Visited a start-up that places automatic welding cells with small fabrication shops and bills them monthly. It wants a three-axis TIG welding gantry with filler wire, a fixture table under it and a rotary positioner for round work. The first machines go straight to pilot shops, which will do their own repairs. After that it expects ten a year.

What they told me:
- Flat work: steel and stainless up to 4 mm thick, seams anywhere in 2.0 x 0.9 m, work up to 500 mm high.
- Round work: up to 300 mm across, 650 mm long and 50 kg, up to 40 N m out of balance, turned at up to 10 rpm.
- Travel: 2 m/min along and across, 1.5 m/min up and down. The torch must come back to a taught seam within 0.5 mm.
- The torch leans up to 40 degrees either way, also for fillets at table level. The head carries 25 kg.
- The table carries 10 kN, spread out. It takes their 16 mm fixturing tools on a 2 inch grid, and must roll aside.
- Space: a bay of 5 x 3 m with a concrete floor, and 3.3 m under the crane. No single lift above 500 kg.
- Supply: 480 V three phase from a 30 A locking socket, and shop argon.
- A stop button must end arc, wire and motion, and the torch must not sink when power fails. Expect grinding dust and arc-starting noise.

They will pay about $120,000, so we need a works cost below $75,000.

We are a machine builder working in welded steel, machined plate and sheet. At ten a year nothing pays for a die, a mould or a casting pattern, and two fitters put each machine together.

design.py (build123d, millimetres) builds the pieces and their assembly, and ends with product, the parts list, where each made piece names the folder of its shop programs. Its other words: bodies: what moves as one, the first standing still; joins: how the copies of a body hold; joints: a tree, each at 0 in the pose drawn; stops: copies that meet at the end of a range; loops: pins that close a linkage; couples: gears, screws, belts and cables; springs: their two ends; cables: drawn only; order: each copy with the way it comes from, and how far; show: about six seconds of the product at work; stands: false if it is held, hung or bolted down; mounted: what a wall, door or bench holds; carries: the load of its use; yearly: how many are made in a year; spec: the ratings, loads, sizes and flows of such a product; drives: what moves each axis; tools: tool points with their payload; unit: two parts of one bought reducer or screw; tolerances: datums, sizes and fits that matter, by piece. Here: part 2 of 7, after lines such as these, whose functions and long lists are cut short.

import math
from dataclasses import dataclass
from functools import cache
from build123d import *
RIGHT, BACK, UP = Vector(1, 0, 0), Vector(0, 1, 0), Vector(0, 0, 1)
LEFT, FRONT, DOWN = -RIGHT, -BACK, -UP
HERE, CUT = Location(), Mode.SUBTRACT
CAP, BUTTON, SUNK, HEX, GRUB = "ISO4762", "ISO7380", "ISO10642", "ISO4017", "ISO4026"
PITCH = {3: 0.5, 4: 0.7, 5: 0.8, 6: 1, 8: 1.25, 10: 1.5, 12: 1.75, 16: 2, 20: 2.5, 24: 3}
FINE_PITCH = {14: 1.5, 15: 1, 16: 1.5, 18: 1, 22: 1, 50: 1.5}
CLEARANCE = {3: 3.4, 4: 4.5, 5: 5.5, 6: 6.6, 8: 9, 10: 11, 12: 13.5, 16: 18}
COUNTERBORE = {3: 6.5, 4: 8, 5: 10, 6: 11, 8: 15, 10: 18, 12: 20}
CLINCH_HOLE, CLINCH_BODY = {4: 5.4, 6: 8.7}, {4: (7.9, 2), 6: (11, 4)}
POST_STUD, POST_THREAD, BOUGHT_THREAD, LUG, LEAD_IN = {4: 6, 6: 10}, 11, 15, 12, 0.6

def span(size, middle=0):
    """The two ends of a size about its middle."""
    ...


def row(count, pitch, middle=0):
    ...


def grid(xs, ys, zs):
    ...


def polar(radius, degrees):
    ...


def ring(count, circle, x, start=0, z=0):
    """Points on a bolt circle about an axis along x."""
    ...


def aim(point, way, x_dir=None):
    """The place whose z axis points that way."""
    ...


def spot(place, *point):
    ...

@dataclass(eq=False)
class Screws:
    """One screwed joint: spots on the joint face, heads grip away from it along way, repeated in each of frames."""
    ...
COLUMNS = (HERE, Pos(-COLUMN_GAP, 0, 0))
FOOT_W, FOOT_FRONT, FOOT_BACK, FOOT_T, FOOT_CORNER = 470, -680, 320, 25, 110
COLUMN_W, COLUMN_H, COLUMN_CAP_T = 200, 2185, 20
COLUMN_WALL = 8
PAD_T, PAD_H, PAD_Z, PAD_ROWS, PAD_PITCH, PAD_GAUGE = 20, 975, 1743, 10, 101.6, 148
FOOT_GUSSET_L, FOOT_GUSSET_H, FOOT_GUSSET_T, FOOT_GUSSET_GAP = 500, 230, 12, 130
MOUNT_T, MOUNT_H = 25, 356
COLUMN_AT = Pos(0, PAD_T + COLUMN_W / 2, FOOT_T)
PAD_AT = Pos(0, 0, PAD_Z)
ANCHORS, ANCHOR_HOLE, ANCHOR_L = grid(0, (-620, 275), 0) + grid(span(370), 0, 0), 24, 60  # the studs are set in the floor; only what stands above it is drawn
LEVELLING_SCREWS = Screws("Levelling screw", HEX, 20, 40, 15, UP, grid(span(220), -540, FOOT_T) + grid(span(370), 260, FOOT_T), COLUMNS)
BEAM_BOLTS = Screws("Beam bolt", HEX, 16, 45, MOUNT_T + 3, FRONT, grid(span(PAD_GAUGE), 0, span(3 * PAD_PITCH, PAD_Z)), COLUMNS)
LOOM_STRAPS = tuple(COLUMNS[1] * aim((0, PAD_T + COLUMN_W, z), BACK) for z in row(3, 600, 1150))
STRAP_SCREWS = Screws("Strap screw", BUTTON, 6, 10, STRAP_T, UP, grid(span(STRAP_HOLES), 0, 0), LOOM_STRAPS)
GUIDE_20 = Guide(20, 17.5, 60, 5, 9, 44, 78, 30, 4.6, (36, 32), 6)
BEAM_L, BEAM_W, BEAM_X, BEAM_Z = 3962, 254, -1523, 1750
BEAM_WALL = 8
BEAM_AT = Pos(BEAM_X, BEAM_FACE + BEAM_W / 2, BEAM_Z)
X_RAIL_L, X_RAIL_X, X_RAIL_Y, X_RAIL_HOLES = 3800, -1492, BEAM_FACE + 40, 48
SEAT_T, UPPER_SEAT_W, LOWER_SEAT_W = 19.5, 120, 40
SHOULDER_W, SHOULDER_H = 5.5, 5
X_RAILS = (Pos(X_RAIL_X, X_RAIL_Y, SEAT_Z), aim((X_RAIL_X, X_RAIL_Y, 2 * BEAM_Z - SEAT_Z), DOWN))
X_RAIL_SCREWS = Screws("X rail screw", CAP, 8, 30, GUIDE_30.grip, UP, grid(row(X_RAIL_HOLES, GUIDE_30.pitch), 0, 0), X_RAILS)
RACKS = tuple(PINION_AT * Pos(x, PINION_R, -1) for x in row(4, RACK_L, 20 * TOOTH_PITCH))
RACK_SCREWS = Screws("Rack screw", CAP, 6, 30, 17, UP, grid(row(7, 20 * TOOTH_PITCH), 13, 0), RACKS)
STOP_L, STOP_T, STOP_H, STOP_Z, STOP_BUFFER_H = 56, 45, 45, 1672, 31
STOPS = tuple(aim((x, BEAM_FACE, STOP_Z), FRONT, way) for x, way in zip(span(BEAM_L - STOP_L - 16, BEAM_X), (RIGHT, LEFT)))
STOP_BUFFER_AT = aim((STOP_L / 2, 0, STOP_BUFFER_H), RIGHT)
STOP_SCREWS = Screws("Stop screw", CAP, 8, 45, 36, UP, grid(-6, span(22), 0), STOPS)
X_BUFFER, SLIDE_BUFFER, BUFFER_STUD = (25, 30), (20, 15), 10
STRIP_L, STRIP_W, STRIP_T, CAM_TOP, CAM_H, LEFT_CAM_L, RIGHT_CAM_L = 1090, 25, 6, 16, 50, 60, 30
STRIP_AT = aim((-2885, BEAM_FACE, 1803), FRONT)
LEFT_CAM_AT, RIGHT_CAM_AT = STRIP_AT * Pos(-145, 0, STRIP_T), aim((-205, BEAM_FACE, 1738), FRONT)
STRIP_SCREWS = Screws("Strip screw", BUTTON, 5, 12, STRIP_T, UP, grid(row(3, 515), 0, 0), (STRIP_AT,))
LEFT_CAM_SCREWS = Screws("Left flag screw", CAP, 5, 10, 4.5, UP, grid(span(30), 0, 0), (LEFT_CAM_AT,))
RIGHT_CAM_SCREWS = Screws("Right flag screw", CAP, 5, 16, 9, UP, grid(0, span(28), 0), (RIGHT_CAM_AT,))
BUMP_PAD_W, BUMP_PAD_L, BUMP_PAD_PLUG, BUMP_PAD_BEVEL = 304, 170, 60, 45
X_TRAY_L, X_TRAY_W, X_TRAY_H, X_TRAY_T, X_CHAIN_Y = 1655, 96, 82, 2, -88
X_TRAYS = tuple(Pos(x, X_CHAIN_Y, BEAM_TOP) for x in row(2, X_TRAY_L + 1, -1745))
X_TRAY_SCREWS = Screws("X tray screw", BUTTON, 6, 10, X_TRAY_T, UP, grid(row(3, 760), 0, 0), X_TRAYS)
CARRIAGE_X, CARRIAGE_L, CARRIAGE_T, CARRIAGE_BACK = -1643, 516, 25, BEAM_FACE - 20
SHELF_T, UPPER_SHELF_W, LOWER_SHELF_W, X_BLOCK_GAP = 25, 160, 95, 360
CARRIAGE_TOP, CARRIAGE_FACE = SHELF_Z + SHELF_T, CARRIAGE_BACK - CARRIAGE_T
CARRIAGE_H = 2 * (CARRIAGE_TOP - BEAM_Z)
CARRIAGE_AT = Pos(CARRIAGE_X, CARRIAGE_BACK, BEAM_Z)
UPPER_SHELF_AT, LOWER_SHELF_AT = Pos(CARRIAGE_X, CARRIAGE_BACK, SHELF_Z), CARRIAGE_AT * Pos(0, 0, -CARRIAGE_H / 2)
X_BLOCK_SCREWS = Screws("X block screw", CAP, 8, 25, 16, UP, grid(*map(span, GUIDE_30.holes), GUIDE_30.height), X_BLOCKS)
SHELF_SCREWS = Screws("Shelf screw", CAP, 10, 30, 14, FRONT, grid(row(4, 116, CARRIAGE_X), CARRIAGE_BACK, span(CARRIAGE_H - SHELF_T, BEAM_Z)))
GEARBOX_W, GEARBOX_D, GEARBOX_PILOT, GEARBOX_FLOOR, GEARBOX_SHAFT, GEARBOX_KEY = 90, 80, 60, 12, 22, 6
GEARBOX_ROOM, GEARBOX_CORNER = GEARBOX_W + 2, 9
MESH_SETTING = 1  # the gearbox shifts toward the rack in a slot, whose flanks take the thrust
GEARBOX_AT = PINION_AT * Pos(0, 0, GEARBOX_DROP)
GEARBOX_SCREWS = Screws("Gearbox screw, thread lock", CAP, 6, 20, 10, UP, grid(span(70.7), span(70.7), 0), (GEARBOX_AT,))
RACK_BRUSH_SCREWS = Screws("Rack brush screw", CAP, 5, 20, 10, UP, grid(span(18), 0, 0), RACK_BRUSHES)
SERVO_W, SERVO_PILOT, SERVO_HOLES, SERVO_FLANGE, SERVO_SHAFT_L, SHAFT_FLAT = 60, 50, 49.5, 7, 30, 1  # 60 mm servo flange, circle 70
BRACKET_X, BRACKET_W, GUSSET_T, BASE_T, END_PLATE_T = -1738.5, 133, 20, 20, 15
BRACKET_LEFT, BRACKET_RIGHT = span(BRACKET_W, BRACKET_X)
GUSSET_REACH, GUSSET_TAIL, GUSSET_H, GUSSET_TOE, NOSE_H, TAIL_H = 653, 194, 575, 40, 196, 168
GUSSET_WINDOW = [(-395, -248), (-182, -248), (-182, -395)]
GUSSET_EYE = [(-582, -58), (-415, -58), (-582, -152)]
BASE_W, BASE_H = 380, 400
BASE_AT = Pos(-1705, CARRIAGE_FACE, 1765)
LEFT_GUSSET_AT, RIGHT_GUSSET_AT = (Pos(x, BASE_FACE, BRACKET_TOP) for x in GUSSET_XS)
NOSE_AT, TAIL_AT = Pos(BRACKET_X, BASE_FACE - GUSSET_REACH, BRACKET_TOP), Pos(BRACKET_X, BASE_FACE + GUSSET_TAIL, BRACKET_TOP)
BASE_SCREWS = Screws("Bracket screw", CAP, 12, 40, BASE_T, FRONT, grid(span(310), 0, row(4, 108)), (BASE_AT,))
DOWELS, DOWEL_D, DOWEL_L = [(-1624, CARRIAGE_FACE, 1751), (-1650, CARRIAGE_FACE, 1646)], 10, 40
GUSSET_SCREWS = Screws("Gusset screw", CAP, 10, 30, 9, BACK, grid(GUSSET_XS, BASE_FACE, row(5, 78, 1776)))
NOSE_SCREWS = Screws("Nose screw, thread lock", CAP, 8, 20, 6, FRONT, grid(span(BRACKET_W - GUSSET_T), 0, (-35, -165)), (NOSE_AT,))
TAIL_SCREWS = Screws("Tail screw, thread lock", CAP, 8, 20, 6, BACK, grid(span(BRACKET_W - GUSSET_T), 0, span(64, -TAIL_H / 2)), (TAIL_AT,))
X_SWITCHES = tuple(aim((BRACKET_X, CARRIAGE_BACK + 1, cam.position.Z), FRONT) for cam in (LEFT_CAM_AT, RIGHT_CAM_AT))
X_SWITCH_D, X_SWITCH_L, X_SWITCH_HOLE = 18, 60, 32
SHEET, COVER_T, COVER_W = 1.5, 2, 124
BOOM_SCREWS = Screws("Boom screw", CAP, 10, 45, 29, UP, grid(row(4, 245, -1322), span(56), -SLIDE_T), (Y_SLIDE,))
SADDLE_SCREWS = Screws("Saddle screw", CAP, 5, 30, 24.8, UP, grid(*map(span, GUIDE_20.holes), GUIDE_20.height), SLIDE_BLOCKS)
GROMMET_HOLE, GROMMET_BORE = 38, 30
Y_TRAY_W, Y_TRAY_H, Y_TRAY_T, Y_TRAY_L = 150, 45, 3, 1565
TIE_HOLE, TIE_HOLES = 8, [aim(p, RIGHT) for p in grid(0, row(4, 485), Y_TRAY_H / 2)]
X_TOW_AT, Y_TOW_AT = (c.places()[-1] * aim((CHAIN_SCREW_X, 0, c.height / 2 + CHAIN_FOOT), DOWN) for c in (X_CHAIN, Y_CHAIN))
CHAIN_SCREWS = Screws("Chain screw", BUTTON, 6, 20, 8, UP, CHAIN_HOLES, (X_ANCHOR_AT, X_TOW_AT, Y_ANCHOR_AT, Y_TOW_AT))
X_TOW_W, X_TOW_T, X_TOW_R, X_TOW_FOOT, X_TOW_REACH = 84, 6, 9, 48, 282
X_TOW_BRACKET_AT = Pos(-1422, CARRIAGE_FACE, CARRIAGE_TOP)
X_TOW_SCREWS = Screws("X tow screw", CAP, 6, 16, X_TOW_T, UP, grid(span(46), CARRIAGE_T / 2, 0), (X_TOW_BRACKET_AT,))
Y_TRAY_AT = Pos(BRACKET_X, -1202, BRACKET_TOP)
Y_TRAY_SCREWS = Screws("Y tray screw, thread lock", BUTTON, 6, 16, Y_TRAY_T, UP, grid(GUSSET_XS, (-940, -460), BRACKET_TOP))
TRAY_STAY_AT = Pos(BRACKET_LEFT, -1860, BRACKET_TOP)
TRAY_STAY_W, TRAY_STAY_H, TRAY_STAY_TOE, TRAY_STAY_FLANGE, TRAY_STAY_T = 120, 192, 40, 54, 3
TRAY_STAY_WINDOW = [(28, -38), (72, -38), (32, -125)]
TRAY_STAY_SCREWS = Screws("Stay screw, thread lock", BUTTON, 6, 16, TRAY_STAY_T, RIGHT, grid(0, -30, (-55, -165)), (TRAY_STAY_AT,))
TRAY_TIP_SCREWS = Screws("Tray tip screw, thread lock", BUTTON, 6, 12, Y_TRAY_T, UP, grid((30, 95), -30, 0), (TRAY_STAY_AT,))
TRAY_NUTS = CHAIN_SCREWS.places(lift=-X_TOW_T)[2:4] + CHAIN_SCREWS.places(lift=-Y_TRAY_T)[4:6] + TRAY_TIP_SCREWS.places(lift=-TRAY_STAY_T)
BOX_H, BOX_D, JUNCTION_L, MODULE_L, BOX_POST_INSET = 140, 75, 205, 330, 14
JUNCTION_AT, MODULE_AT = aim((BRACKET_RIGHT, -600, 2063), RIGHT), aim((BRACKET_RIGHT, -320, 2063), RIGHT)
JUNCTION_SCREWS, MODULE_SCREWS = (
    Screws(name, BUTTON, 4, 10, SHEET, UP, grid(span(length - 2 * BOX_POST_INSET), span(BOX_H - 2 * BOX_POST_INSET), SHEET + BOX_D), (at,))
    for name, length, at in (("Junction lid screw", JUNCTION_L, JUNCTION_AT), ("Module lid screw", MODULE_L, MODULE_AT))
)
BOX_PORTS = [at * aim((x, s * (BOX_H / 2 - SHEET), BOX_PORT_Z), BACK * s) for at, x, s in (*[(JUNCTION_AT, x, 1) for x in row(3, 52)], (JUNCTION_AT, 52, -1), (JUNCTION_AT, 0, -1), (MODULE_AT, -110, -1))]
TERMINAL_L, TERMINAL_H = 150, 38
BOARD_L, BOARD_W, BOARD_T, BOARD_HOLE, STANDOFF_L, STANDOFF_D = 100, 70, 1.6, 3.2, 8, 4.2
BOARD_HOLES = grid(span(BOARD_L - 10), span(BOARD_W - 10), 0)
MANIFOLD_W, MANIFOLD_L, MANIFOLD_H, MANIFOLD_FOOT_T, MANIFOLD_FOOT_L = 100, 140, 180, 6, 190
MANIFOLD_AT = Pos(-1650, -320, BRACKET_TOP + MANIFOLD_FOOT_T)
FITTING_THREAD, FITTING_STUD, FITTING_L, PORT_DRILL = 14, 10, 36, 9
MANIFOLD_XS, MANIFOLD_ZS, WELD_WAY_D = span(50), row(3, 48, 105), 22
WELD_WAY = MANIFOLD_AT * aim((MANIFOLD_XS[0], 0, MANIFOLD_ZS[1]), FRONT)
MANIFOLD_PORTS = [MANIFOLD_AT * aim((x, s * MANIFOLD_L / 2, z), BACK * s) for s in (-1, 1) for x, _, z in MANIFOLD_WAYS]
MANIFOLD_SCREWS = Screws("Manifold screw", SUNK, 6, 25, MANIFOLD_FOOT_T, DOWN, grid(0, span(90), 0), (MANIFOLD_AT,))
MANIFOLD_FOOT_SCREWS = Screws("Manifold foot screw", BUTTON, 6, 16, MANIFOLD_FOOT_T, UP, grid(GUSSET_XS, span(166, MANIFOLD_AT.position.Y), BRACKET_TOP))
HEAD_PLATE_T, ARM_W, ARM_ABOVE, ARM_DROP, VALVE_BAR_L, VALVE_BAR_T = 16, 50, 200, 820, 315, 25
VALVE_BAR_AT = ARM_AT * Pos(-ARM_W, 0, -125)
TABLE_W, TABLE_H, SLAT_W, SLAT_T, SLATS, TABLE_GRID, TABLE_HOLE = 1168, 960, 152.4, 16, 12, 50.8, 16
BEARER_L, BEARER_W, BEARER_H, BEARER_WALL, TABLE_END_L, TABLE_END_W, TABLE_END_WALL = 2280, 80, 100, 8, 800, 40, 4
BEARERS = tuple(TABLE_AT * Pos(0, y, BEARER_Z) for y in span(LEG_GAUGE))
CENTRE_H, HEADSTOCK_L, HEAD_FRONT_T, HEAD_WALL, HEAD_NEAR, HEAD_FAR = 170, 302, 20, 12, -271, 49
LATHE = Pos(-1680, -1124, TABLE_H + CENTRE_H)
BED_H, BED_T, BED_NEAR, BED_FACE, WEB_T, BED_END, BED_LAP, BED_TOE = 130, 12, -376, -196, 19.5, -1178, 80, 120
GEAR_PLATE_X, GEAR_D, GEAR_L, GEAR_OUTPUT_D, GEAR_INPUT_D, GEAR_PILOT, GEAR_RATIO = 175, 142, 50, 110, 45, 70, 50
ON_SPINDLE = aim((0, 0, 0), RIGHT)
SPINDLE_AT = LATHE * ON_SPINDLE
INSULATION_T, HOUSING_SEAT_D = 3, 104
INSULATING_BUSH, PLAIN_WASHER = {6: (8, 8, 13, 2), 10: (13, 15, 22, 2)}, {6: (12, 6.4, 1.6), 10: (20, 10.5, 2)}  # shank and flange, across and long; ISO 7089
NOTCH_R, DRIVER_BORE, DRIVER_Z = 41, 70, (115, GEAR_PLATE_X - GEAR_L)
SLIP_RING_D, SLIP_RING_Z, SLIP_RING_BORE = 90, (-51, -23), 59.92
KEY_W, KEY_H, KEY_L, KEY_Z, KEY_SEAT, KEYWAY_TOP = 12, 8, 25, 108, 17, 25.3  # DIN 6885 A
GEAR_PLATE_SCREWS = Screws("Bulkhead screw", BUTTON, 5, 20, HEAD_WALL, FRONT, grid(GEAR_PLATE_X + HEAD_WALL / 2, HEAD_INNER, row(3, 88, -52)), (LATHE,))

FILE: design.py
DOG_HOLES, DOG_THREAD = ring(6, 130, 0) + ring(6, 180, 0), 10
HUB_SCREWS = Screws("Drive hub screw, thread lock", SUNK, 6, 20, 10, LEFT, ring(8, 90, DRIVER_Z[1], 22.5), (LATHE,))
HUB_SET_SCREW = Screws("Hub set screw, thread lock", GRUB, 6, 8, 8, RIGHT, [(KEY_SEAT + KEY_H, 0, 112)], (SPINDLE_AT,))
GEAR_SCREWS = Screws("Strain wave screw, thread lock", SUNK, 6, 25, HEAD_WALL, RIGHT, ring(8, 128, GEAR_PLATE_X, 7.5), (LATHE,))
HEAD_PLUGS, HEAD_PLUG_THREAD, HEAD_PLUG_L = [LATHE * aim((x, HEAD_NEAR, 17), FRONT) for x in (205, 245)], 16, 46
VENTS, VENT_D = grid(row(4, 20, 230), HEAD_NEAR, row(3, 34, -76)), 5.5
BRUSH_D, BRUSH_L, BRUSH_X, BRUSH_HOLDER_W, BRUSH_HOLDER_L, BRUSH_HOLDER_H, BRUSH_HOLDER_R = 25, 45, -37, 65, 55, 50, 68
SPRING_D, SPRING_WIRE, SPRING_L, SPRING_FREE, SPRING_COILS = 24, 1.6, 20, 32, 4
BRUSHES = tuple(LATHE * Rot(turn, 0, 0) * Pos(0, 0, -BRUSH_HOLDER_R) for turn in (-10, -90))
BRUSH_SEAT = BRUSH_HOLDER_R - SLIP_RING_D / 2 - BRUSH_L
BRUSH_SCREWS = Screws("Brush holder screw", CAP, 6, 50, 40, LEFT, grid(0, span(44), -22), BRUSHES)
WELD_CABLE_D, WELD_CORE_HOLE, PIGTAIL_HOLE, WORK_LUG_L, WORK_LUG_T = 12, 9, 7, 55, 2.5  # 35 mm2
LEAD_SOCKET, PIGTAIL_LUG_T = aim((-13, 0, -37), BACK), 2
PIGTAIL_LUGS = tuple(at * aim((BRUSH_X, BRUSH_HOLDER_W / 2, -38), BACK, DOWN) for at in BRUSHES)
PIGTAIL_SCREWS = Screws("Pigtail screw", CAP, 6, 12, PIGTAIL_LUG_T, UP, [(0, 0, 0)], PIGTAIL_LUGS)
LEAD_CLAMP_SCREWS = Screws("Work lead set screw", GRUB, 6, 10, 0, DOWN, grid(LEAD_SOCKET.position.X, span(32), -BRUSH_HOLDER_H), BRUSHES)
WEB_AT = LATHE * Pos(0, BED_FACE, 0)
BED_PLATE_T, BED_PLATE_FAR = 19.5, -135
BED_SCREWS = Screws("Bed screw", CAP, 10, 40, BED_PLATE_T, LEFT, grid(0, (-246, -152), (-140, -35, 35)), (LATHE,))
BED_DOWELS, BED_DOWEL_D, BED_DOWEL_L = [aim(p, RIGHT) for p in ((0, -152, 0), (0, -246, -105))], 8, 30
BED_FEET = tuple(LATHE * Pos(x, BED_NEAR, -CENTRE_H) for x in (BED_END, BED_LAP + BED_T))
ANGLE_W, ANGLE_T, ANGLE_L = 50, 6, 84
ANGLES = tuple(foot * Pos(0, 56, 0) for foot in BED_FEET)
ANGLE_SCREWS = Screws("Angle screw", CAP, 8, 16, ANGLE_T, RIGHT, grid(0, span(56), 32), ANGLES)
TABLE_BOLTS = Screws("Table bolt", CAP, 12, 40, ANGLE_T, UP, [(30, 0, 0)], ANGLES)
WORK_LUG_AT = TABLE_BOLTS.places(lift=-SLAT_T)[1] * aim((0, 0, 0), DOWN, BACK)
TABLE_NUT_SEATS = (TABLE_BOLTS.places(lift=-SLAT_T)[0] * aim((0, 0, 0), DOWN), WORK_LUG_AT * Pos(0, 0, WORK_LUG_T))
BED_GAUGE, BED_RAIL_X, BED_RAIL_HOLES, TAILSTOCK_X, TAIL_BLOCK_GAP = 84, -710, 15, -530, 84
BED_RAILS = tuple(WEB_AT * aim((BED_RAIL_X, 0, z), BACK) for z in span(BED_GAUGE))
BED_RAIL_SCREWS = Screws("Bed rail screw", CAP, 5, 16, GUIDE_20.grip, UP, grid(row(BED_RAIL_HOLES, GUIDE_20.pitch), 0, 0), BED_RAILS)
BED_STOP_W, BED_STOP_H, BED_STOP_GAP = 20, 22, 882
BED_STOPS = tuple(BED_RAILS[1] * Pos(x, 0, 0) for x in span(BED_STOP_GAP + BED_STOP_W))
BED_STOP_SCREWS = Screws("Bed stop screw", CAP, 6, 35, BED_STOP_H, UP, [(0, 0, 0)], BED_STOPS)
TAILSTOCK_AT = LATHE * Pos(TAILSTOCK_X, 0, 0)
TAIL_BLOCKS = tuple(TAILSTOCK_AT * aim(p, BACK) for p in grid(span(TAIL_BLOCK_GAP), BED_FACE, span(BED_GAUGE)))
TAIL_BASE_ENDS, TAIL_BASE_W, TAIL_BASE_T, TAIL_BASE_Y = (-115, 85), 140, 16, BED_FACE + GUIDE_20.height
RAIL_CLAMP_L, RAIL_CLAMP_W, RAIL_CLAMP_X = 24, 60, -96
RAIL_CLAMPS = tuple(TAILSTOCK_AT * aim((RAIL_CLAMP_X, BED_FACE, z), BACK, way) for z, way in zip(span(BED_GAUGE), (RIGHT, LEFT)))
RAIL_LEVER_AT, RAIL_LEVER = aim((0, GUIDE_20.rail_w, 14), BACK, (RIGHT + UP).normalized()), (6, 14, 0.65)
TAIL_L, TAIL_W, TAIL_FOOT, QUILL_D, QUILL_TRAVEL = 120, 100, TAIL_BASE_Y + TAIL_BASE_T + INSULATION_T, 45, 30
QUILL = [(21.5, -84), (22.48, -83), (22.48, 159), (21.5, 160)]
QUILL_ROOM, QUILL_BUSH_D, QUILL_BUSH_L, QUILL_SPIGOT_L = 46, 50, 20, 6
MORSE_D, MORSE_TAPER, MORSE_L, MORSE_DEPTH, MORSE_DRILL, DRIFT_HOLE = 23.825, 0.0502, 81, 84, (19, 96), 11  # Morse taper 3, DIN 228
FEED_THREAD, FEED_THREAD_ENDS, FEED_NUT_D, FEED_NUT_Z, FEED_ROOM = 16, (-119, -31), 24, (-89, -60), (18, 88)  # right-handed
FEED_SCREW = [(7.5, -175), (7.98, -174.5), (7.98, -128), (14, -128), (14, -123), (8, -123), (8, -32.5), (6.5, FEED_THREAD_ENDS[1])]
THRUST_BUSH, HANDWHEEL_D, HANDWHEEL_BORE, HANDWHEEL_FACE = (16, 22, 16, 28, 3), 125, 16, -150
FEED_HOUSING = [(29, HANDWHEEL_FACE + 0.2), (30, HANDWHEEL_FACE + 1.2), (30, -70), (45, -70), (45, -60), (24.98, -60), (24.98, -55), (24.5, -54.5)]
FEED_HOUSING_FLOOR = FEED_SCREW[2][1] - THRUST_BUSH[4]
QUILL_KEY_THREAD, QUILL_KEY_L, DOG_D, DOG_L, KEYWAY_FLOOR, QUILL_KEY_X = 10, 30, 7, 5, 18, -10  # ISO 4028
QUILL_AT, QUILL_KEY_AT = TAILSTOCK_AT * ON_SPINDLE, aim((QUILL_KEY_X, KEYWAY_FLOOR + 0.5, 0), BACK)
TAIL_BLOCK_SCREWS = Screws("Tailstock block screw", CAP, 5, 16, 10.8, UP, SADDLE_SCREWS.spots, TAIL_BLOCKS)
RAIL_CLAMP_SCREWS = Screws("Rail clamp screw", CAP, 5, 16, 10.8, UP, grid(span(15), span(15), GUIDE_20.height), RAIL_CLAMPS)
TAIL_BODY_SCREWS = Screws("Tailstock body screw", CAP, 10, 45, TAIL_FOOT - TAIL_BASE_Y + INSULATING_BUSH[10][3] + PLAIN_WASHER[10][2], FRONT, grid(row(3, 42), TAIL_FOOT, 0), (TAILSTOCK_AT,))
FEED_NUT_SCREWS = Screws("Quill nut screw, thread lock", SUNK, 4, 16, QUILL[0][1] - FEED_NUT_Z[0], LEFT, ring(4, 33, QUILL[0][1], 45), (TAILSTOCK_AT,))
FEED_HOUSING_SCREWS = Screws("Feed housing screw", CAP, 6, 25, 10, LEFT, ring(4, 75, -TAIL_L / 2, 45), (TAILSTOCK_AT,))
HANDWHEEL_SCREW = Screws("Handwheel set screw", GRUB, 6, 10, 10, RIGHT, [(HANDWHEEL_BORE / 2 - SHAFT_FLAT, 0, -158)], (QUILL_AT,))
LEVER_THREAD, LEVER_STUD = 10, 50
QUILL_LOCK_AT = aim((28, 0, QUILL[1][0]), UP, LEFT)

# ---------------------------------------------------------------- Equipment skid
SKID_L, SKID_W, SKID_H, SKID_TUBE, SKID_WALL, DECK_T = 1200, 950, 100, 50, 3, 5
SKID_AT = Pos(-1690, -10, 0)
DECK_Z, POST_XS, POST_Y, POST_H, POST_WALL = SKID_H + DECK_T, (-2250, -1160), -45, 1206, 6
PANEL_L, PANEL_H, PANEL_T, PANEL_LIP, PANEL_SLOT, PANEL_SLOT_AT = 1185, 685, 6, 55, (150, 65), (-20, -350)
PANEL_FACE = POST_Y - SKID_TUBE / 2 - PANEL_T
PANEL_AT = Pos(POST_XS[1] + (SKID_TUBE - PANEL_L) / 2, PANEL_FACE, 1325)
POSTS = tuple(Pos(x, POST_Y, DECK_Z) for x in POST_XS)
PANEL_SCREWS = Screws("Panel screw", SUNK, 6, 12, PANEL_T, FRONT, grid(0, -SKID_TUBE / 2, row(3, 305, 875)), POSTS)
CABINET_W, CABINET_H, CABINET_D, CABINET_LIP, CABINET_EAR, DOOR_RIM, CHASSIS_T = 480, 420, 330, 25, 36, 22, 4
CABINET_AT = aim((-2070, PANEL_FACE, 1060), FRONT)
CABINET_ENDS = tuple(CABINET_AT * Pos(0, y, 0) for y in span(CABINET_H + SHEET))
DOOR_AT = CABINET_AT * aim((0, 0, CABINET_D + SHEET), DOWN)
CHASSIS_W, CHASSIS_H, CHASSIS_LIFT = 420, 390, 10
CHASSIS_AT = CABINET_AT * Pos(0, 0, SHEET + CHASSIS_LIFT + CHASSIS_T)
CABINET_SCREWS = Screws("Cabinet screw", CAP, 6, 8, SHEET, UP, grid(span(260), span(CABINET_H + CABINET_EAR + 4), 0), (CABINET_AT,))
DOOR_W, DOOR_H = CABINET_W + 6 * SHEET, CABINET_H + 8 * SHEET
DRIP_STRIP, DRIP_STRIP_AT = (450, 6, 6), CABINET_AT * Pos(0, 172, CABINET_D + SHEET)
DOOR_SCREWS = Screws("Door screw", BUTTON, 4, 10, 2 * SHEET, UP, grid(CABINET_W / 2 - 15, span(CABINET_H - 60), CABINET_D - SHEET), (CABINET_AT,))
HINGE_L, HINGE_T, HINGE_LEAF, HINGE_PIN, HINGE_STEP = 50, 4, 21, 4, (DOOR_W - CABINET_W) / 2
HINGES = tuple(CABINET_AT * aim((-DOOR_W / 2 - HINGE_T, y, CABINET_D + SHEET - DOOR_RIM - 3), LEFT, UP) for y in span(280))
DOOR_HINGE_SCREWS = Screws("Door hinge screw", BUTTON, 4, 8, HINGE_T + SHEET, UP, grid(12, span(30), -HINGE_T - SHEET), HINGES)
CLIP, CLIP_WAY = (20, 28, 14), (18, 6)  # the door's leads are gripped on both sides of their loop
CLIPS = (CABINET_AT * aim((-150, -100, CABINET_D), DOWN, LEFT), CABINET_AT * aim((SHEET - CABINET_W / 2, 20, 235), RIGHT, DOWN))
SHELL_HINGE_SCREWS = Screws("Shell hinge screw", BUTTON, 4, 16, HINGE_T + HINGE_STEP + SHEET, UP, grid(-12, span(30), -HINGE_T - HINGE_STEP - SHEET), HINGES)
CLINCH_SEATS = [at for screws in (DOOR_SCREWS, SHELL_HINGE_SCREWS, DOOR_HINGE_SCREWS) for at in screws.places(lift=0)]
CHASSIS_SCREWS = Screws("Chassis screw", BUTTON, 4, 10, CHASSIS_T, UP, grid(span(CHASSIS_W - 20), span(CHASSIS_H - 20), -CHASSIS_T), (CHASSIS_AT,))
CABINET_PORTS = (CABINET_AT * aim((CABINET_W / 2 - SHEET, -85, 80), RIGHT), CABINET_AT * aim((75, -CABINET_H / 2, 160), FRONT))
PORT_HOLE, ENTRY_ENDS = 64, (-10, 4)
ENTRY_WAYS = (  # each cable's diameter and place in the side and the floor entry
    ((12, -10, -12), (8, -10, 12), (12, 10, -12), (10, 10, 12), (5, -21, 0), (5, 21, 0)),
    ((12, 16, -2), (8, 4, -16), (7, -14, 8), (7, -14, -10), (8, 4, 15), (5, -2, 0)),
)
MAINS_D, MAINS_GLAND_THREAD = 14, 25
MAINS_GLAND_AT, PENDANT_SOCKET_AT = (CABINET_AT * aim((x, -CABINET_H / 2 - SHEET, z), FRONT) for x, z in ((0, 175), (-130, 230)))
AMPLIFIER, SUPPLY, RELAY, CONTACTOR, INTERFACE, TRANSFORMER = (45, 130, 130), (60, 80, 110), (24, 80, 110), (45, 80, 90), (250, 190, 250), (240, 290, 220)
FUSE_BLOCK, DISCONNECT, FEEDER_AMPLIFIER = (88, 80, 65), (84, 80, 80), (60, 80, 24)
AMPLIFIERS = tuple(CHASSIS_AT * Pos(x, 100, 0) for x in (*row(3, 52, -132), 70))
FUSE_BLOCK_AT, RELAY_AT, *CONTACTORS = (CHASSIS_AT * Pos(x, -122, 0) for x in (-163, -103, -65, -17))
MAINS_STRIP_AT, MOTOR_STRIP_AT, SIGNAL_STRIP_AT = (CHASSIS_AT * Pos(105, y, 0) for y in (-178, -138, -88))
JUNCTION_STRIPS = tuple(JUNCTION_AT * Pos(0, y, SHEET) for y in (35, -25))
TERMINALS = (MAINS_STRIP_AT, MOTOR_STRIP_AT, SIGNAL_STRIP_AT, *JUNCTION_STRIPS)
BOARDS = tuple(CHASSIS_AT * Pos(x, -18, STANDOFF_L - CHASSIS_T) for x in row(4, 103)) + tuple(MODULE_AT * Pos(x, 0, STANDOFF_L) for x in (-90, 15))
DISCONNECT_XY, SWITCH_SHAFT, SWITCH_SOCKET = (-10, 85), 6, (-32, -16)
SWITCH_AT, SUPPLY_AT, FEEDER_AMPLIFIER_AT = CHASSIS_AT * Pos(*DISCONNECT_XY), CHASSIS_AT * Pos(150, 100, 0), MODULE_AT * Pos(108, 0, SHEET)
AMPLIFIER_SCREWS = Screws("Amplifier screw", BUTTON, 4, 8, 3, UP, grid(0, span(AMPLIFIER[1] + LUG), 0), AMPLIFIERS)
DEVICE_SCREWS = Screws("Device screw", BUTTON, 4, 8, 3, UP, grid(0, span(SUPPLY[1] + LUG), 0), (SUPPLY_AT, RELAY_AT, *CONTACTORS, FUSE_BLOCK_AT, SWITCH_AT))
FEEDER_AMPLIFIER_SCREWS = Screws("Feeder amplifier screw", BUTTON, 4, 12, 3, UP, DEVICE_SCREWS.spots, (FEEDER_AMPLIFIER_AT,))
TERMINAL_SCREWS = Screws("Terminal strip screw", CAP, 4, 14, 5, UP, grid(span(TERMINAL_L + LUG), 0, 0), TERMINALS)
BOARD_SCREWS = Screws("Board screw", CAP, 3, 6, BOARD_T, UP, BOARD_HOLES, BOARDS)
DISCONNECT_AT, RESET_AT, STOP_BUTTON_AT = (CABINET_AT * Pos(x, y, CABINET_D + SHEET) for x, y in (DISCONNECT_XY, (195, 125), (120, -60)))
DOOR_HOLE, DOOR_THREAD = 22.5, 22
DISCONNECT_SCREWS = Screws("Disconnect screw", CAP, 4, 10, SHEET, DOWN, grid(span(36), span(36), 0), (DISCONNECT_AT,))
TRANSFORMER_AT, INTERFACE_AT = aim((-1288, PANEL_FACE, 815), FRONT), aim((-1315, PANEL_FACE + PANEL_T, 1160), BACK)
TRANSFORMER_SCREWS = Screws("Transformer screw", BUTTON, 6, 10, 3, UP, grid(span(160), span(TRANSFORMER[1] + LUG), 0), (TRANSFORMER_AT,))
INTERFACE_SCREWS = Screws("Interface screw", BUTTON, 6, 10, 3, UP, grid(span(200), span(INTERFACE[1] + LUG), 0), (INTERFACE_AT,))
DISTRIBUTOR_W, DISTRIBUTOR_T, DISTRIBUTOR_H = 45, 30, 140
DISTRIBUTOR_AT = POSTS[1] * Pos(0, -SKID_TUBE / 2, 330)
DISTRIBUTOR_WAYS = grid(0, -DISTRIBUTOR_T / 2, row(3, 36))
DISTRIBUTOR_PORTS = [DISTRIBUTOR_AT * aim((s * DISTRIBUTOR_W / 2, y, z), RIGHT * s) for s in (-1, 1) for _, y, z in DISTRIBUTOR_WAYS]
DISTRIBUTOR_SCREWS = Screws("Distributor screw", CAP, 5, 35, DISTRIBUTOR_T, FRONT, grid(0, 0, span(120)), (DISTRIBUTOR_AT,))
SOURCE_W, SOURCE_L, SOURCE_H, BEZEL_T = 190, 400, 330, 35
COOLER, COOLER_TANK, TRANSFORMER_GLAND = (280, 580, 400), 140, (55, TRANSFORMER[1] / 2, 50)
PLUG_D, PLUG_L = 56, 110
PLUG_AT = aim((-985, 170, PLUG_D / 2), FRONT)
SOURCE_SOCKETS, REMOTE_SOCKET = grid(span(100), -SOURCE_L / 2 - BEZEL_T, 195), (0, -SOURCE_L / 2 - BEZEL_T, 270)
SOURCE_AT, COOLER_AT = Pos(-1690, 0, DECK_Z), Pos(-1990, -40, DECK_Z)

# ---------------------------------------------------------------- Cable clamp on the valve bar (x up, z out of the bar)
HEAD_CLAMP_W, HEAD_CLAMP_L, HEAD_CLAMP_T, HEAD_CLAMP_PITCH = 14, 100, 14, 12  # each half; it carries the leads' weight, and keeps their slack off the beam and the work
HEAD_CLAMP_AT = VALVE_BAR_AT * aim((-VALVE_BAR_T, -27, 0), LEFT, UP)
HEAD_CLAMP_SCREWS = Screws("Head clamp screw", CAP, 6, 40, 2 * HEAD_CLAMP_T, UP, grid(0, span(84), 0), (HEAD_CLAMP_AT,))
HEAD_LEADS = {"valve lead": 4, "gas hose": 6, "conduit": 5, "supply hose": 8, "return hose": 8, "weld cable": WELD_CABLE_D}
HEAD_LANES = dict(zip(HEAD_LEADS, row(len(HEAD_LEADS), HEAD_CLAMP_PITCH)))
LOOP_W, LOOP_DROP, CABLE_LOOP_W, CONDUIT_ARCH = 100, 20, 160, (200, 320)  # the slack for the Z stroke
CLAMP_TAIL, BOW_DROP, BOWS = 70, 340, {"conduit": 180, "supply hose": 145, "return hose": 145, "weld cable": 130}

# ---------------------------------------------------------------- Earth points (x along the wire)
EARTH_THREAD, EARTH_STUD_L, EARTH_LUG_L, EARTH_LUG_T, EARTH_WIRE = 6, 12, 24, 2, 5
EARTH_STUDS = (CABINET_AT * aim((CABINET_W / 2, -170, 200), LEFT, DOWN), CABINET_AT * aim((-90, -170, CABINET_D + SHEET), DOWN, LEFT), JUNCTION_AT * aim((-60, -BOX_H / 2, 20), BACK, UP))
EARTH_SEATS = (PANEL_AT * aim((110, PANEL_T, -470), BACK, UP), COLUMNS[1] * aim((60, PAD_T + COLUMN_W, 330), BACK, DOWN), BEARERS[1] * aim((150, BEARER_W / 2, 0), BACK, DOWN))
EARTH_SCREWS = Screws("Earth screw", CAP, EARTH_THREAD, 8, EARTH_LUG_T, UP, [(0, 0, 0)], EARTH_SEATS)
EARTH_LUGS = [*[at * Pos(0, 0, SHEET) for at in EARTH_STUDS], *EARTH_SEATS]

# ---------------------------------------------------------------- Spare tapped holes in carriage, panel and headstock, closed by screws
SPARE_HOLES = (
    *grid(CARRIAGE_X + 205, CARRIAGE_FACE, (1685, 1895)),
    *grid(-1760, PANEL_FACE, (1150, 1290)), (-1540, PANEL_FACE, 1045),
    *[spot(LATHE, 270, HEAD_NEAR, z) for _, _, z in GEAR_PLATE_SCREWS.spots[::2]],
)
BLANKING_SCREWS = Screws("Blanking screw", BUTTON, 6, 8, 0, UP, [(0, 0, 0)], tuple(aim(p, FRONT) for p in SPARE_HOLES))


# ================================================================ Features
def block(xs, ys, zs, mode=Mode.ADD):
    with Locations((xs[0], ys[0], zs[0])):
        Box(xs[1] - xs[0], ys[1] - ys[0], zs[1] - zs[0], align=Align.MIN, mode=mode)


def rod(d, zs, places=(HERE,), mode=Mode.ADD):
    """Cylinders along the z axis of each place."""
    with Locations(*[(p if isinstance(p, Location) else Pos(p)) * Pos(0, 0, zs[0]) for p in places]):
        Cylinder(d / 2, zs[1] - zs[0], align=(Align.CENTER, Align.CENTER, Align.MIN), mode=mode)


def drill(d, zs, places=(HERE,)):
    rod(d, zs, places, CUT)


def sweep_along(axis, sketch, ends, mode=Mode.ADD):
    """Extrudes a sketch between two ends on an axis; it is drawn in the other two coordinates."""
    plane, way = {"X": (Plane.YZ, RIGHT), "Y": (Plane.XZ, BACK), "Z": (Plane.XY, UP)}[axis]
    extrude(Pos(way * ends[0]) * (plane * sketch), ends[1] - ends[0], dir=way, mode=mode)


def outline(corners):
    """A polygon; a third number rounds that corner."""
    with BuildSketch() as sketch:
        Polygon(*[c[:2] for c in corners], align=None)
        for x, y, radius in (c for c in corners if len(c) == 3):
            fillet(sketch.vertices().sort_by_distance((x, y, 0))[0], radius)
    return sketch.sketch


def plate(axis, corners, ends, mode=Mode.ADD):
    sweep_along(axis, outline(corners), ends, mode)


def oblong(xs, ys, radius=None):
    return rounded([(xs[0], ys[0]), (xs[1], ys[0]), (xs[1], ys[1]), (xs[0], ys[1])], radius)


def rounded(corners, radius):
    return [(*c, radius) for c in corners] if radius else corners


def mirrored(half):
    return [*half, *[(-c[0], *c[1:]) for c in reversed(half)]]


def hexagon(flats):
    return [polar(flats / math.sqrt(3), 60 * k) for k in range(6)]


def slot(axis, length, width, at, ends, mode=Mode.ADD, turn=0):
    with BuildSketch() as sketch:
        with Locations(at):
            SlotOverall(length, width, rotation=turn)
    sweep_along(axis, sketch.sketch, ends, mode)


def turned(profile, mode=Mode.ADD):
    """Revolves (radius, z) corners about z."""
    revolve((Plane.XZ * outline(profile)).faces(), Axis.Z, mode=mode)


def folded(path, thick, radius=None):
    """The section of a bent sheet that lies to the left of a path; the inner radius is one thickness unless given."""
    radius, points = radius or thick, [Vector(p) for p in path]
    lefts = [UP.cross(b - a).normalized() for a, b in zip(points, points[1:])]
    near, far = [], []
    for p, a, b in zip(points, [lefts[0], *lefts], [*lefts, lefts[-1]]):
        q, turn = p + (a + b) * (thick / (1 + a.dot(b))), a.cross(b).Z
        near.append((p.X, p.Y, radius + thick * (turn > 0)) if a != b else (p.X, p.Y))
        far.append((q.X, q.Y, radius + thick * (turn < 0)) if a != b else (q.X, q.Y))
    return near + far[::-1]


def channel(width, height, thick):
    return folded([(-width / 2, height), (-width / 2, 0), (width / 2, 0), (width / 2, height)], thick)


def pan(length, width, height):
    """A sheet with four walls bent up; the long walls close the corners above the reliefs."""
    plate("X", channel(width, height, SHEET), span(length - 6 * SHEET))
    plate("Y", channel(length, height, SHEET), span(width - 6 * SHEET))
    for y in span(width - SHEET):
        block(span(length - 2 * SHEET), span(SHEET, y), (4 * SHEET, height))
    for x in span(length - SHEET):
        block(span(SHEET, x), span(width - 3 * SHEET), (4 * SHEET, height))


def box_tube(axis, a, b, wall, ends):
    plate(axis, oblong(span(a), span(b), 2 * wall), ends)
    plate(axis, oblong(span(a - 2 * wall), span(b - 2 * wall), wall), ends, CUT)


def joint_faces(screws, at, lots):
    """The screws' places on the joint face, seen from a piece that stands at at; lots picks among their frames."""
    return [at.inverse() * frame * seat for frame in screws.frames[slice(*lots)] for seat in screws.seats()]


def clear(screws, at, lots=(0, 1), sunk=0, under=0):
    """Clearance holes, with counterbores up to sunk deep, or countersinks."""
    places, d = joint_faces(screws, at, lots), CLEARANCE[screws.size]
    drill(d, (-under, screws.grip), places)
    if sunk:
        drill(COUNTERBORE[screws.size], (screws.grip, screws.grip + sunk), places)
    if screws.kind == SUNK:
        rim = round(2.24 * screws.size + 0.05, 1) / 2
        with Locations(*[p * Pos(0, 0, screws.grip) for p in places]):
            Cone(1, rim, rim - 1, align=(Align.CENTER, Align.CENTER, Align.MAX), mode=CUT)


def blind(places, *corners):
    """Holes with these (radius, z) corners that end in the drill's point."""
    radius, floor = corners[-1]
    with BuildPart(mode=Mode.PRIVATE) as tool:
        turned([(0, 0), (corners[0][0], 0), *corners, (0, floor - 0.6 * radius)])
    with Locations(*places):
        add(tool.part, mode=CUT)


def fitted_bore(d, depth, mouth, way):
    """A fitted bore with its lead-in chamfer; the mouth looks that way."""
    with BuildPart(mode=Mode.PRIVATE) as tool:
        turned([(0, 0), (d / 2 + LEAD_IN, 0), (d / 2, -LEAD_IN), (d / 2, -depth), (0, -depth)])
    with Locations(aim(mouth, way)):
        add(tool.part, mode=CUT)


def thread(size, depth, places, pitch=None):
    """Blind tapped holes: the core hole goes three pitches past the thread."""
    pitch = pitch or PITCH[size]
    core = round(size - pitch + 0.01, 1) / 2
    blind(places, (size / 2, -depth), (core, -depth), (core, -depth - 3 * pitch))


def tap(screws, at, lots=(0, 1), through=0):
    """Tapped holes: through a wall of that thickness, or blind and two pitches deeper than the screw."""
    if through:
        drill(screws.size, (-through, 0), joint_faces(screws, at, lots))
    else:
        thread(screws.size, math.ceil(screws.length - screws.grip + 2 * PITCH[screws.size]), joint_faces(screws, at, lots))


def seen_from(at, places):
    return [at.inverse() * p for p in places]


# ================================================================ Columns and beam
@cache
def make_column_foot():
    with BuildPart() as foot:
        plate("Z", mirrored([(FOOT_W / 2 - FOOT_CORNER, FOOT_FRONT), (FOOT_W / 2, FOOT_FRONT + FOOT_CORNER), (FOOT_W / 2, FOOT_BACK, 20)]), (0, FOOT_T))
        drill(ANCHOR_HOLE, (0, FOOT_T), ANCHORS)
        tap(LEVELLING_SCREWS, HERE, through=FOOT_T)
    return foot.part


@cache
def make_column_tube():
    with BuildPart() as tube:
        box_tube("Z", COLUMN_W, COLUMN_W, COLUMN_WALL, (0, COLUMN_H))
        tap(STRAP_SCREWS, COLUMNS[1] * COLUMN_AT, (0, len(LOOM_STRAPS)), through=COLUMN_WALL)
        tap(EARTH_SCREWS, COLUMNS[1] * COLUMN_AT, (1, 2), through=COLUMN_WALL)
    return tube.part


@cache
def make_column_cap():
    with BuildPart() as cap:
        plate("Z", oblong(span(COLUMN_W - COLUMN_WALL), span(COLUMN_W - COLUMN_WALL), 12), (0, COLUMN_CAP_T))
        drill(BEAM_BOLTS.size, (0, COLUMN_CAP_T))
    return cap.part


@cache
def make_column_pad():
    with BuildPart() as pad:
        block(span(COLUMN_W), (0, PAD_T), span(PAD_H))
        drill(BEAM_BOLTS.size, (0, PAD_T), [aim(p, BACK) for p in grid(span(PAD_GAUGE), 0, row(PAD_ROWS, PAD_PITCH))])
    return pad.part


@cache
def make_foot_gusset():
    with BuildPart() as gusset:
        plate("X", [(0, 15), (0, FOOT_GUSSET_H), (-25, FOOT_GUSSET_H), (-FOOT_GUSSET_L, 25), (-FOOT_GUSSET_L, 0), (-15, 0)], span(FOOT_GUSSET_T))
    return gusset.part


@cache
def make_beam():
    with BuildPart() as beam:
        box_tube("X", BEAM_W, BEAM_W, BEAM_WALL, span(BEAM_L))
        for screws in (STOP_SCREWS, STRIP_SCREWS, RIGHT_CAM_SCREWS, X_TRAY_SCREWS):
            tap(screws, BEAM_AT, (0, 2), through=BEAM_WALL)
        tap(CHAIN_SCREWS, BEAM_AT, through=BEAM_WALL + X_TRAY_T)
    return beam.part


@cache
def make_beam_mount():
    with BuildPart() as mount:
        block(span(COLUMN_W), (-MOUNT_T, 0), span(MOUNT_H))
        clear(BEAM_BOLTS, PAD_AT)
    return mount.part


# The seats are welded on in a jig that holds their spacing; the beam is then stress-relieved and straightened, and seats and shoulders are ground and drilled.
# The lower rail has no shoulder, and is lined up from the upper one. The stitch welds, 60 long at every 170, aren't drawn
@cache
def make_upper_rail_seat():
    with BuildPart() as seat:
        block(span(X_RAIL_L), (-LOWER_SEAT_W / 2, UPPER_SEAT_W - LOWER_SEAT_W / 2), (-SEAT_T, 0))
        tap(X_RAIL_SCREWS, X_RAILS[0], through=SEAT_T)
        tap(RACK_SCREWS, X_RAILS[0], (0, len(RACKS)), through=SEAT_T)
    return seat.part


@cache
def make_lower_rail_seat():
    with BuildPart() as seat:
        block(span(X_RAIL_L), span(LOWER_SEAT_W), (-SEAT_T, 0))
        tap(X_RAIL_SCREWS, X_RAILS[0], through=SEAT_T)
    return seat.part


@cache
def make_seat_shoulder():
    with BuildPart() as shoulder:
        block(span(X_RAIL_L), span(SHOULDER_W), (0, SHOULDER_H))
    return shoulder.part


@cache
def make_stop_block():
    with BuildPart() as stop:
        block(span(STOP_L), span(STOP_H), (0, STOP_T))
        clear(STOP_SCREWS, STOPS[0], sunk=STOP_T)
        thread(6, BUFFER_STUD + 2, [STOP_BUFFER_AT])
    return stop.part


@cache
def make_cam_strip():
    with BuildPart() as strip:
        block(span(STRIP_L), span(STRIP_W), (0, STRIP_T))
        clear(STRIP_SCREWS, STRIP_AT)
        tap(LEFT_CAM_SCREWS, STRIP_AT, through=STRIP_T)
    return strip.part


@cache
def make_left_limit_flag():
    with BuildPart() as flag:
        block(span(LEFT_CAM_L), span(CAM_H), (0, CAM_TOP - STRIP_T))
        clear(LEFT_CAM_SCREWS, LEFT_CAM_AT, sunk=CAM_TOP)
    return flag.part


@cache
def make_right_limit_flag():
    with BuildPart() as flag:
        block(span(RIGHT_CAM_L), span(CAM_H), (0, CAM_TOP))
        clear(RIGHT_CAM_SCREWS, RIGHT_CAM_AT, sunk=CAM_TOP)
    return flag.part


@cache
def make_bump_pad():
    """Foam that guards heads from the beam's end; its plug sits in the tube, and its top is trimmed where the chain runs out over it."""
    with BuildPart() as pad:
        plate("Z", oblong(span(BUMP_PAD_W), span(BUMP_PAD_W), 30), (0, BUMP_PAD_L))
        chamfer(pad.edges().group_by(Axis.Z)[-1], BUMP_PAD_BEVEL / 2)
        plate("Z", oblong(span(BEAM_W - 2 * BEAM_WALL - 1), span(BEAM_W - 2 * BEAM_WALL - 1), 12), (-BUMP_PAD_PLUG, 0))
        block((X_CHAIN_Y - BEAM_AT.position.Y - X_TRAY_W / 2, BUMP_PAD_W), (BEAM_W / 2, BUMP_PAD_W), (0, BUMP_PAD_L), CUT)
    return pad.part


@cache
def make_x_chain_tray():
    with BuildPart() as tray:
        plate("X", channel(X_TRAY_W, X_TRAY_H, X_TRAY_T), span(X_TRAY_L))
        clear(X_TRAY_SCREWS, X_TRAYS[0])
        clear(CHAIN_SCREWS, X_TRAYS[1], under=X_TRAY_T)
    return tray.part


# ================================================================ Carriage and bracket
@cache
def make_carriage_plate():
    with BuildPart() as carriage:
        block(span(CARRIAGE_L), (-CARRIAGE_T, 0), span(CARRIAGE_H))
        clear(SHELF_SCREWS, CARRIAGE_AT, sunk=CARRIAGE_T)
        tap(BASE_SCREWS, CARRIAGE_AT, through=CARRIAGE_T)
        tap(X_TOW_SCREWS, CARRIAGE_AT)
        tap(BLANKING_SCREWS, CARRIAGE_AT, (0, 2), through=CARRIAGE_T)
        drill(DOWEL_D, (0, CARRIAGE_T), seen_from(CARRIAGE_AT, [aim(p, BACK) for p in DOWELS]))
        drill(X_SWITCH_D, (0, X_SWITCH_L), seen_from(CARRIAGE_AT, X_SWITCHES))
    return carriage.part

@cache
def make_upper_shelf():
    with BuildPart() as shelf:
        block(span(CARRIAGE_L), (0, UPPER_SHELF_W), (0, SHELF_T))
        x, y, _ = GEARBOX_AT.position - UPPER_SHELF_AT.position
        plate("Z", oblong(span(GEARBOX_ROOM, x), span(GEARBOX_ROOM, y), GEARBOX_CORNER), (GEARBOX_FLOOR, SHELF_T), CUT)
        slot("Z", GEARBOX_PILOT + MESH_SETTING, GEARBOX_PILOT, (x, y), (0, GEARBOX_FLOOR), CUT, turn=90)
        clear(X_BLOCK_SCREWS, UPPER_SHELF_AT, (0, 2), sunk=SHELF_T)
        clear(RACK_BRUSH_SCREWS, UPPER_SHELF_AT, (0, 2), sunk=SHELF_T)
        tap(SHELF_SCREWS, UPPER_SHELF_AT)
        tap(GEARBOX_SCREWS, UPPER_SHELF_AT, through=GEARBOX_FLOOR)
    return shelf.part


@cache
def make_lower_shelf():
    with BuildPart() as shelf:
        block(span(CARRIAGE_L), (0, LOWER_SHELF_W), (0, SHELF_T))
        clear(X_BLOCK_SCREWS, LOWER_SHELF_AT, (2, 4), sunk=SHELF_T)
        tap(SHELF_SCREWS, LOWER_SHELF_AT)
    return shelf.part


@cache
def make_bracket_base():
    with BuildPart() as base:
        plate("Y", oblong(span(BASE_W), span(BASE_H), 10), (-BASE_T, 0))
        clear(BASE_SCREWS, BASE_AT)
        clear(GUSSET_SCREWS, BASE_AT, sunk=BASE_T)
        drill(DOWEL_D, (0, BASE_T), seen_from(BASE_AT, [aim(p, FRONT) for p in DOWELS]))
        drill(X_SWITCH_HOLE, (0, X_SWITCH_L), seen_from(BASE_AT, X_SWITCHES))
    return base.part


def gusset_blank(at, windows):
    plate("X", [(0, -GUSSET_H), (0, -TAIL_H, 12), (GUSSET_TAIL, -TAIL_H), (GUSSET_TAIL, 0), (-GUSSET_REACH, 0), (-GUSSET_REACH, -NOSE_H), (-GUSSET_TOE, -GUSSET_H)], span(GUSSET_T))
    for window in windows:
        plate("X", rounded(window, 10), span(GUSSET_T), CUT)
    for screws in (GUSSET_SCREWS, NOSE_SCREWS, TAIL_SCREWS, Y_TRAY_SCREWS, MANIFOLD_FOOT_SCREWS):
        tap(screws, at)


def post_seats(lid_screws, height):
    """Where the posts under a lid's screws stand."""
    return lid_screws.places(lift=-height)


@cache
def make_left_gusset():
    with BuildPart() as gusset:
        gusset_blank(LEFT_GUSSET_AT, [GUSSET_WINDOW])
        tap(BOOM_SCREWS, LEFT_GUSSET_AT, through=GUSSET_T)
    return gusset.part


@cache
def make_right_gusset():
    with BuildPart() as gusset:
        gusset_blank(RIGHT_GUSSET_AT, [GUSSET_WINDOW, GUSSET_EYE])
        posts = seen_from(RIGHT_GUSSET_AT, post_seats(JUNCTION_SCREWS, BOX_D) + post_seats(MODULE_SCREWS, BOX_D))
        units = joint_faces(TERMINAL_SCREWS, RIGHT_GUSSET_AT, (3, 5)) + joint_faces(FEEDER_AMPLIFIER_SCREWS, RIGHT_GUSSET_AT, (0, 1))
        thread(4, 10, [p * Pos(0, 0, -SHEET) for p in posts + units])
    return gusset.part


@cache
def make_nose_plate():
    with BuildPart() as nose:
        block(span(BRACKET_W), (-END_PLATE_T, 0), (-NOSE_H, 0))
        clear(NOSE_SCREWS, NOSE_AT, sunk=END_PLATE_T)
    return nose.part


@cache
def make_tail_plate():
    with BuildPart() as tail:
        block(span(BRACKET_W), (0, END_PLATE_T), (-TAIL_H, 0))
        clear(TAIL_SCREWS, TAIL_AT, sunk=END_PLATE_T)
    return tail.part


@cache
def make_x_tow_bracket():
    rise = X_TOW_AT.position.Z - CARRIAGE_TOP - X_TOW_T
    with BuildPart() as bracket:
        plate("X", folded([(0, 0), (X_TOW_FOOT, 0), (X_TOW_FOOT, rise), (X_TOW_REACH, rise)], X_TOW_T, X_TOW_R), span(X_TOW_W))
        clear(X_TOW_SCREWS, X_TOW_BRACKET_AT)
        drill(CLINCH_HOLE[6], (0, X_TOW_T), seen_from(X_TOW_BRACKET_AT, TRAY_NUTS[:2]))
    return bracket.part


@cache
def make_y_chain_tray():
    with BuildPart() as tray:
        plate("Y", channel(Y_TRAY_W, Y_TRAY_H, Y_TRAY_T), span(Y_TRAY_L))
        clear(Y_TRAY_SCREWS, Y_TRAY_AT)
        drill(TIE_HOLE, span(Y_TRAY_W), TIE_HOLES)
        clear(TRAY_TIP_SCREWS, Y_TRAY_AT)
        drill(CLINCH_HOLE[6], (0, Y_TRAY_T), seen_from(Y_TRAY_AT, TRAY_NUTS[2:4]))
    return tray.part


@cache
def make_tray_stay():
    t, relief = TRAY_STAY_T, 4 * TRAY_STAY_T
    with BuildPart() as stay:
        plate("Y", [(relief, -relief), (TRAY_STAY_W, -relief), (TRAY_STAY_TOE, -TRAY_STAY_H), (relief, -TRAY_STAY_H)], (-t, 0))
        plate("Z", folded([(relief, 0), (0, 0), (0, -TRAY_STAY_FLANGE)], t), (-TRAY_STAY_H, -relief))
        plate("X", folded([(0, -relief), (0, 0), (-TRAY_STAY_FLANGE, 0)], t), (relief, TRAY_STAY_W))
        plate("Y", rounded(TRAY_STAY_WINDOW, 3), (-t, 0), CUT)
        clear(TRAY_STAY_SCREWS, TRAY_STAY_AT)
        drill(CLINCH_HOLE[6], (0, t), seen_from(TRAY_STAY_AT, TRAY_NUTS[4:]))
    return stay.part


def wiring_box(length, at, lid_screws, ports):
    pan(length, BOX_H, SHEET + BOX_D)
    drill(CLEARANCE[4], (-SHEET, 0), seen_from(at, post_seats(lid_screws, BOX_D)))
    drill(GROMMET_HOLE, (0, SHEET), seen_from(at, ports))


@cache
def make_junction_box():
    with BuildPart() as box:
        wiring_box(JUNCTION_L, JUNCTION_AT, JUNCTION_SCREWS, BOX_PORTS[:-1])
        clear(TERMINAL_SCREWS, JUNCTION_AT, (3, 5), under=SHEET)
        drill(EARTH_THREAD, (0, SHEET), seen_from(JUNCTION_AT, EARTH_STUDS[2:]))
    return box.part


@cache
def make_module_box():
    with BuildPart() as box:
        wiring_box(MODULE_L, MODULE_AT, MODULE_SCREWS, BOX_PORTS[-1:])
        drill(STANDOFF_D, (-STANDOFF_L, 0), joint_faces(BOARD_SCREWS, MODULE_AT, (4, 6)))
        clear(FEEDER_AMPLIFIER_SCREWS, MODULE_AT, under=SHEET)
    return box.part


def box_lid(length):
    with BuildPart() as lid:
        plate("Z", oblong(span(length), span(BOX_H), 3), (0, SHEET))
        drill(CLEARANCE[4], (0, SHEET), grid(span(length - 2 * BOX_POST_INSET), span(BOX_H - 2 * BOX_POST_INSET), 0))
    return lid.part


@cache
def make_junction_lid():
    return box_lid(JUNCTION_L)


@cache
def make_module_lid():
    return box_lid(MODULE_L)


@cache
def make_module_board():
    with BuildPart() as board:
        block(span(BOARD_L), span(BOARD_W), (0, BOARD_T))
        drill(BOARD_HOLE, (0, BOARD_T), BOARD_HOLES)
    return board.part


def ported(at, ports, length):
    drill(PORT_DRILL, (-length, 0), seen_from(at, ports[: len(ports) // 2]))
    thread(FITTING_THREAD, FITTING_STUD + 3, seen_from(at, ports), FINE_PITCH[FITTING_THREAD])


@cache
def make_manifold():
    with BuildPart() as manifold:
        block(span(MANIFOLD_W), span(MANIFOLD_L), (0, MANIFOLD_H))
        ported(MANIFOLD_AT, MANIFOLD_PORTS, MANIFOLD_L)
        drill(WELD_WAY_D, span(MANIFOLD_L), seen_from(MANIFOLD_AT, [WELD_WAY]))  # the weld cable runs through unbroken
        tap(MANIFOLD_SCREWS, MANIFOLD_AT)
    return manifold.part


@cache
def make_manifold_foot():
    with BuildPart() as foot:
        plate("Z", oblong((BRACKET_LEFT - MANIFOLD_AT.position.X, MANIFOLD_W / 2), span(MANIFOLD_FOOT_L), 4), (-MANIFOLD_FOOT_T, 0))
        clear(MANIFOLD_SCREWS, MANIFOLD_AT)
        clear(MANIFOLD_FOOT_SCREWS, MANIFOLD_AT)
    return foot.part
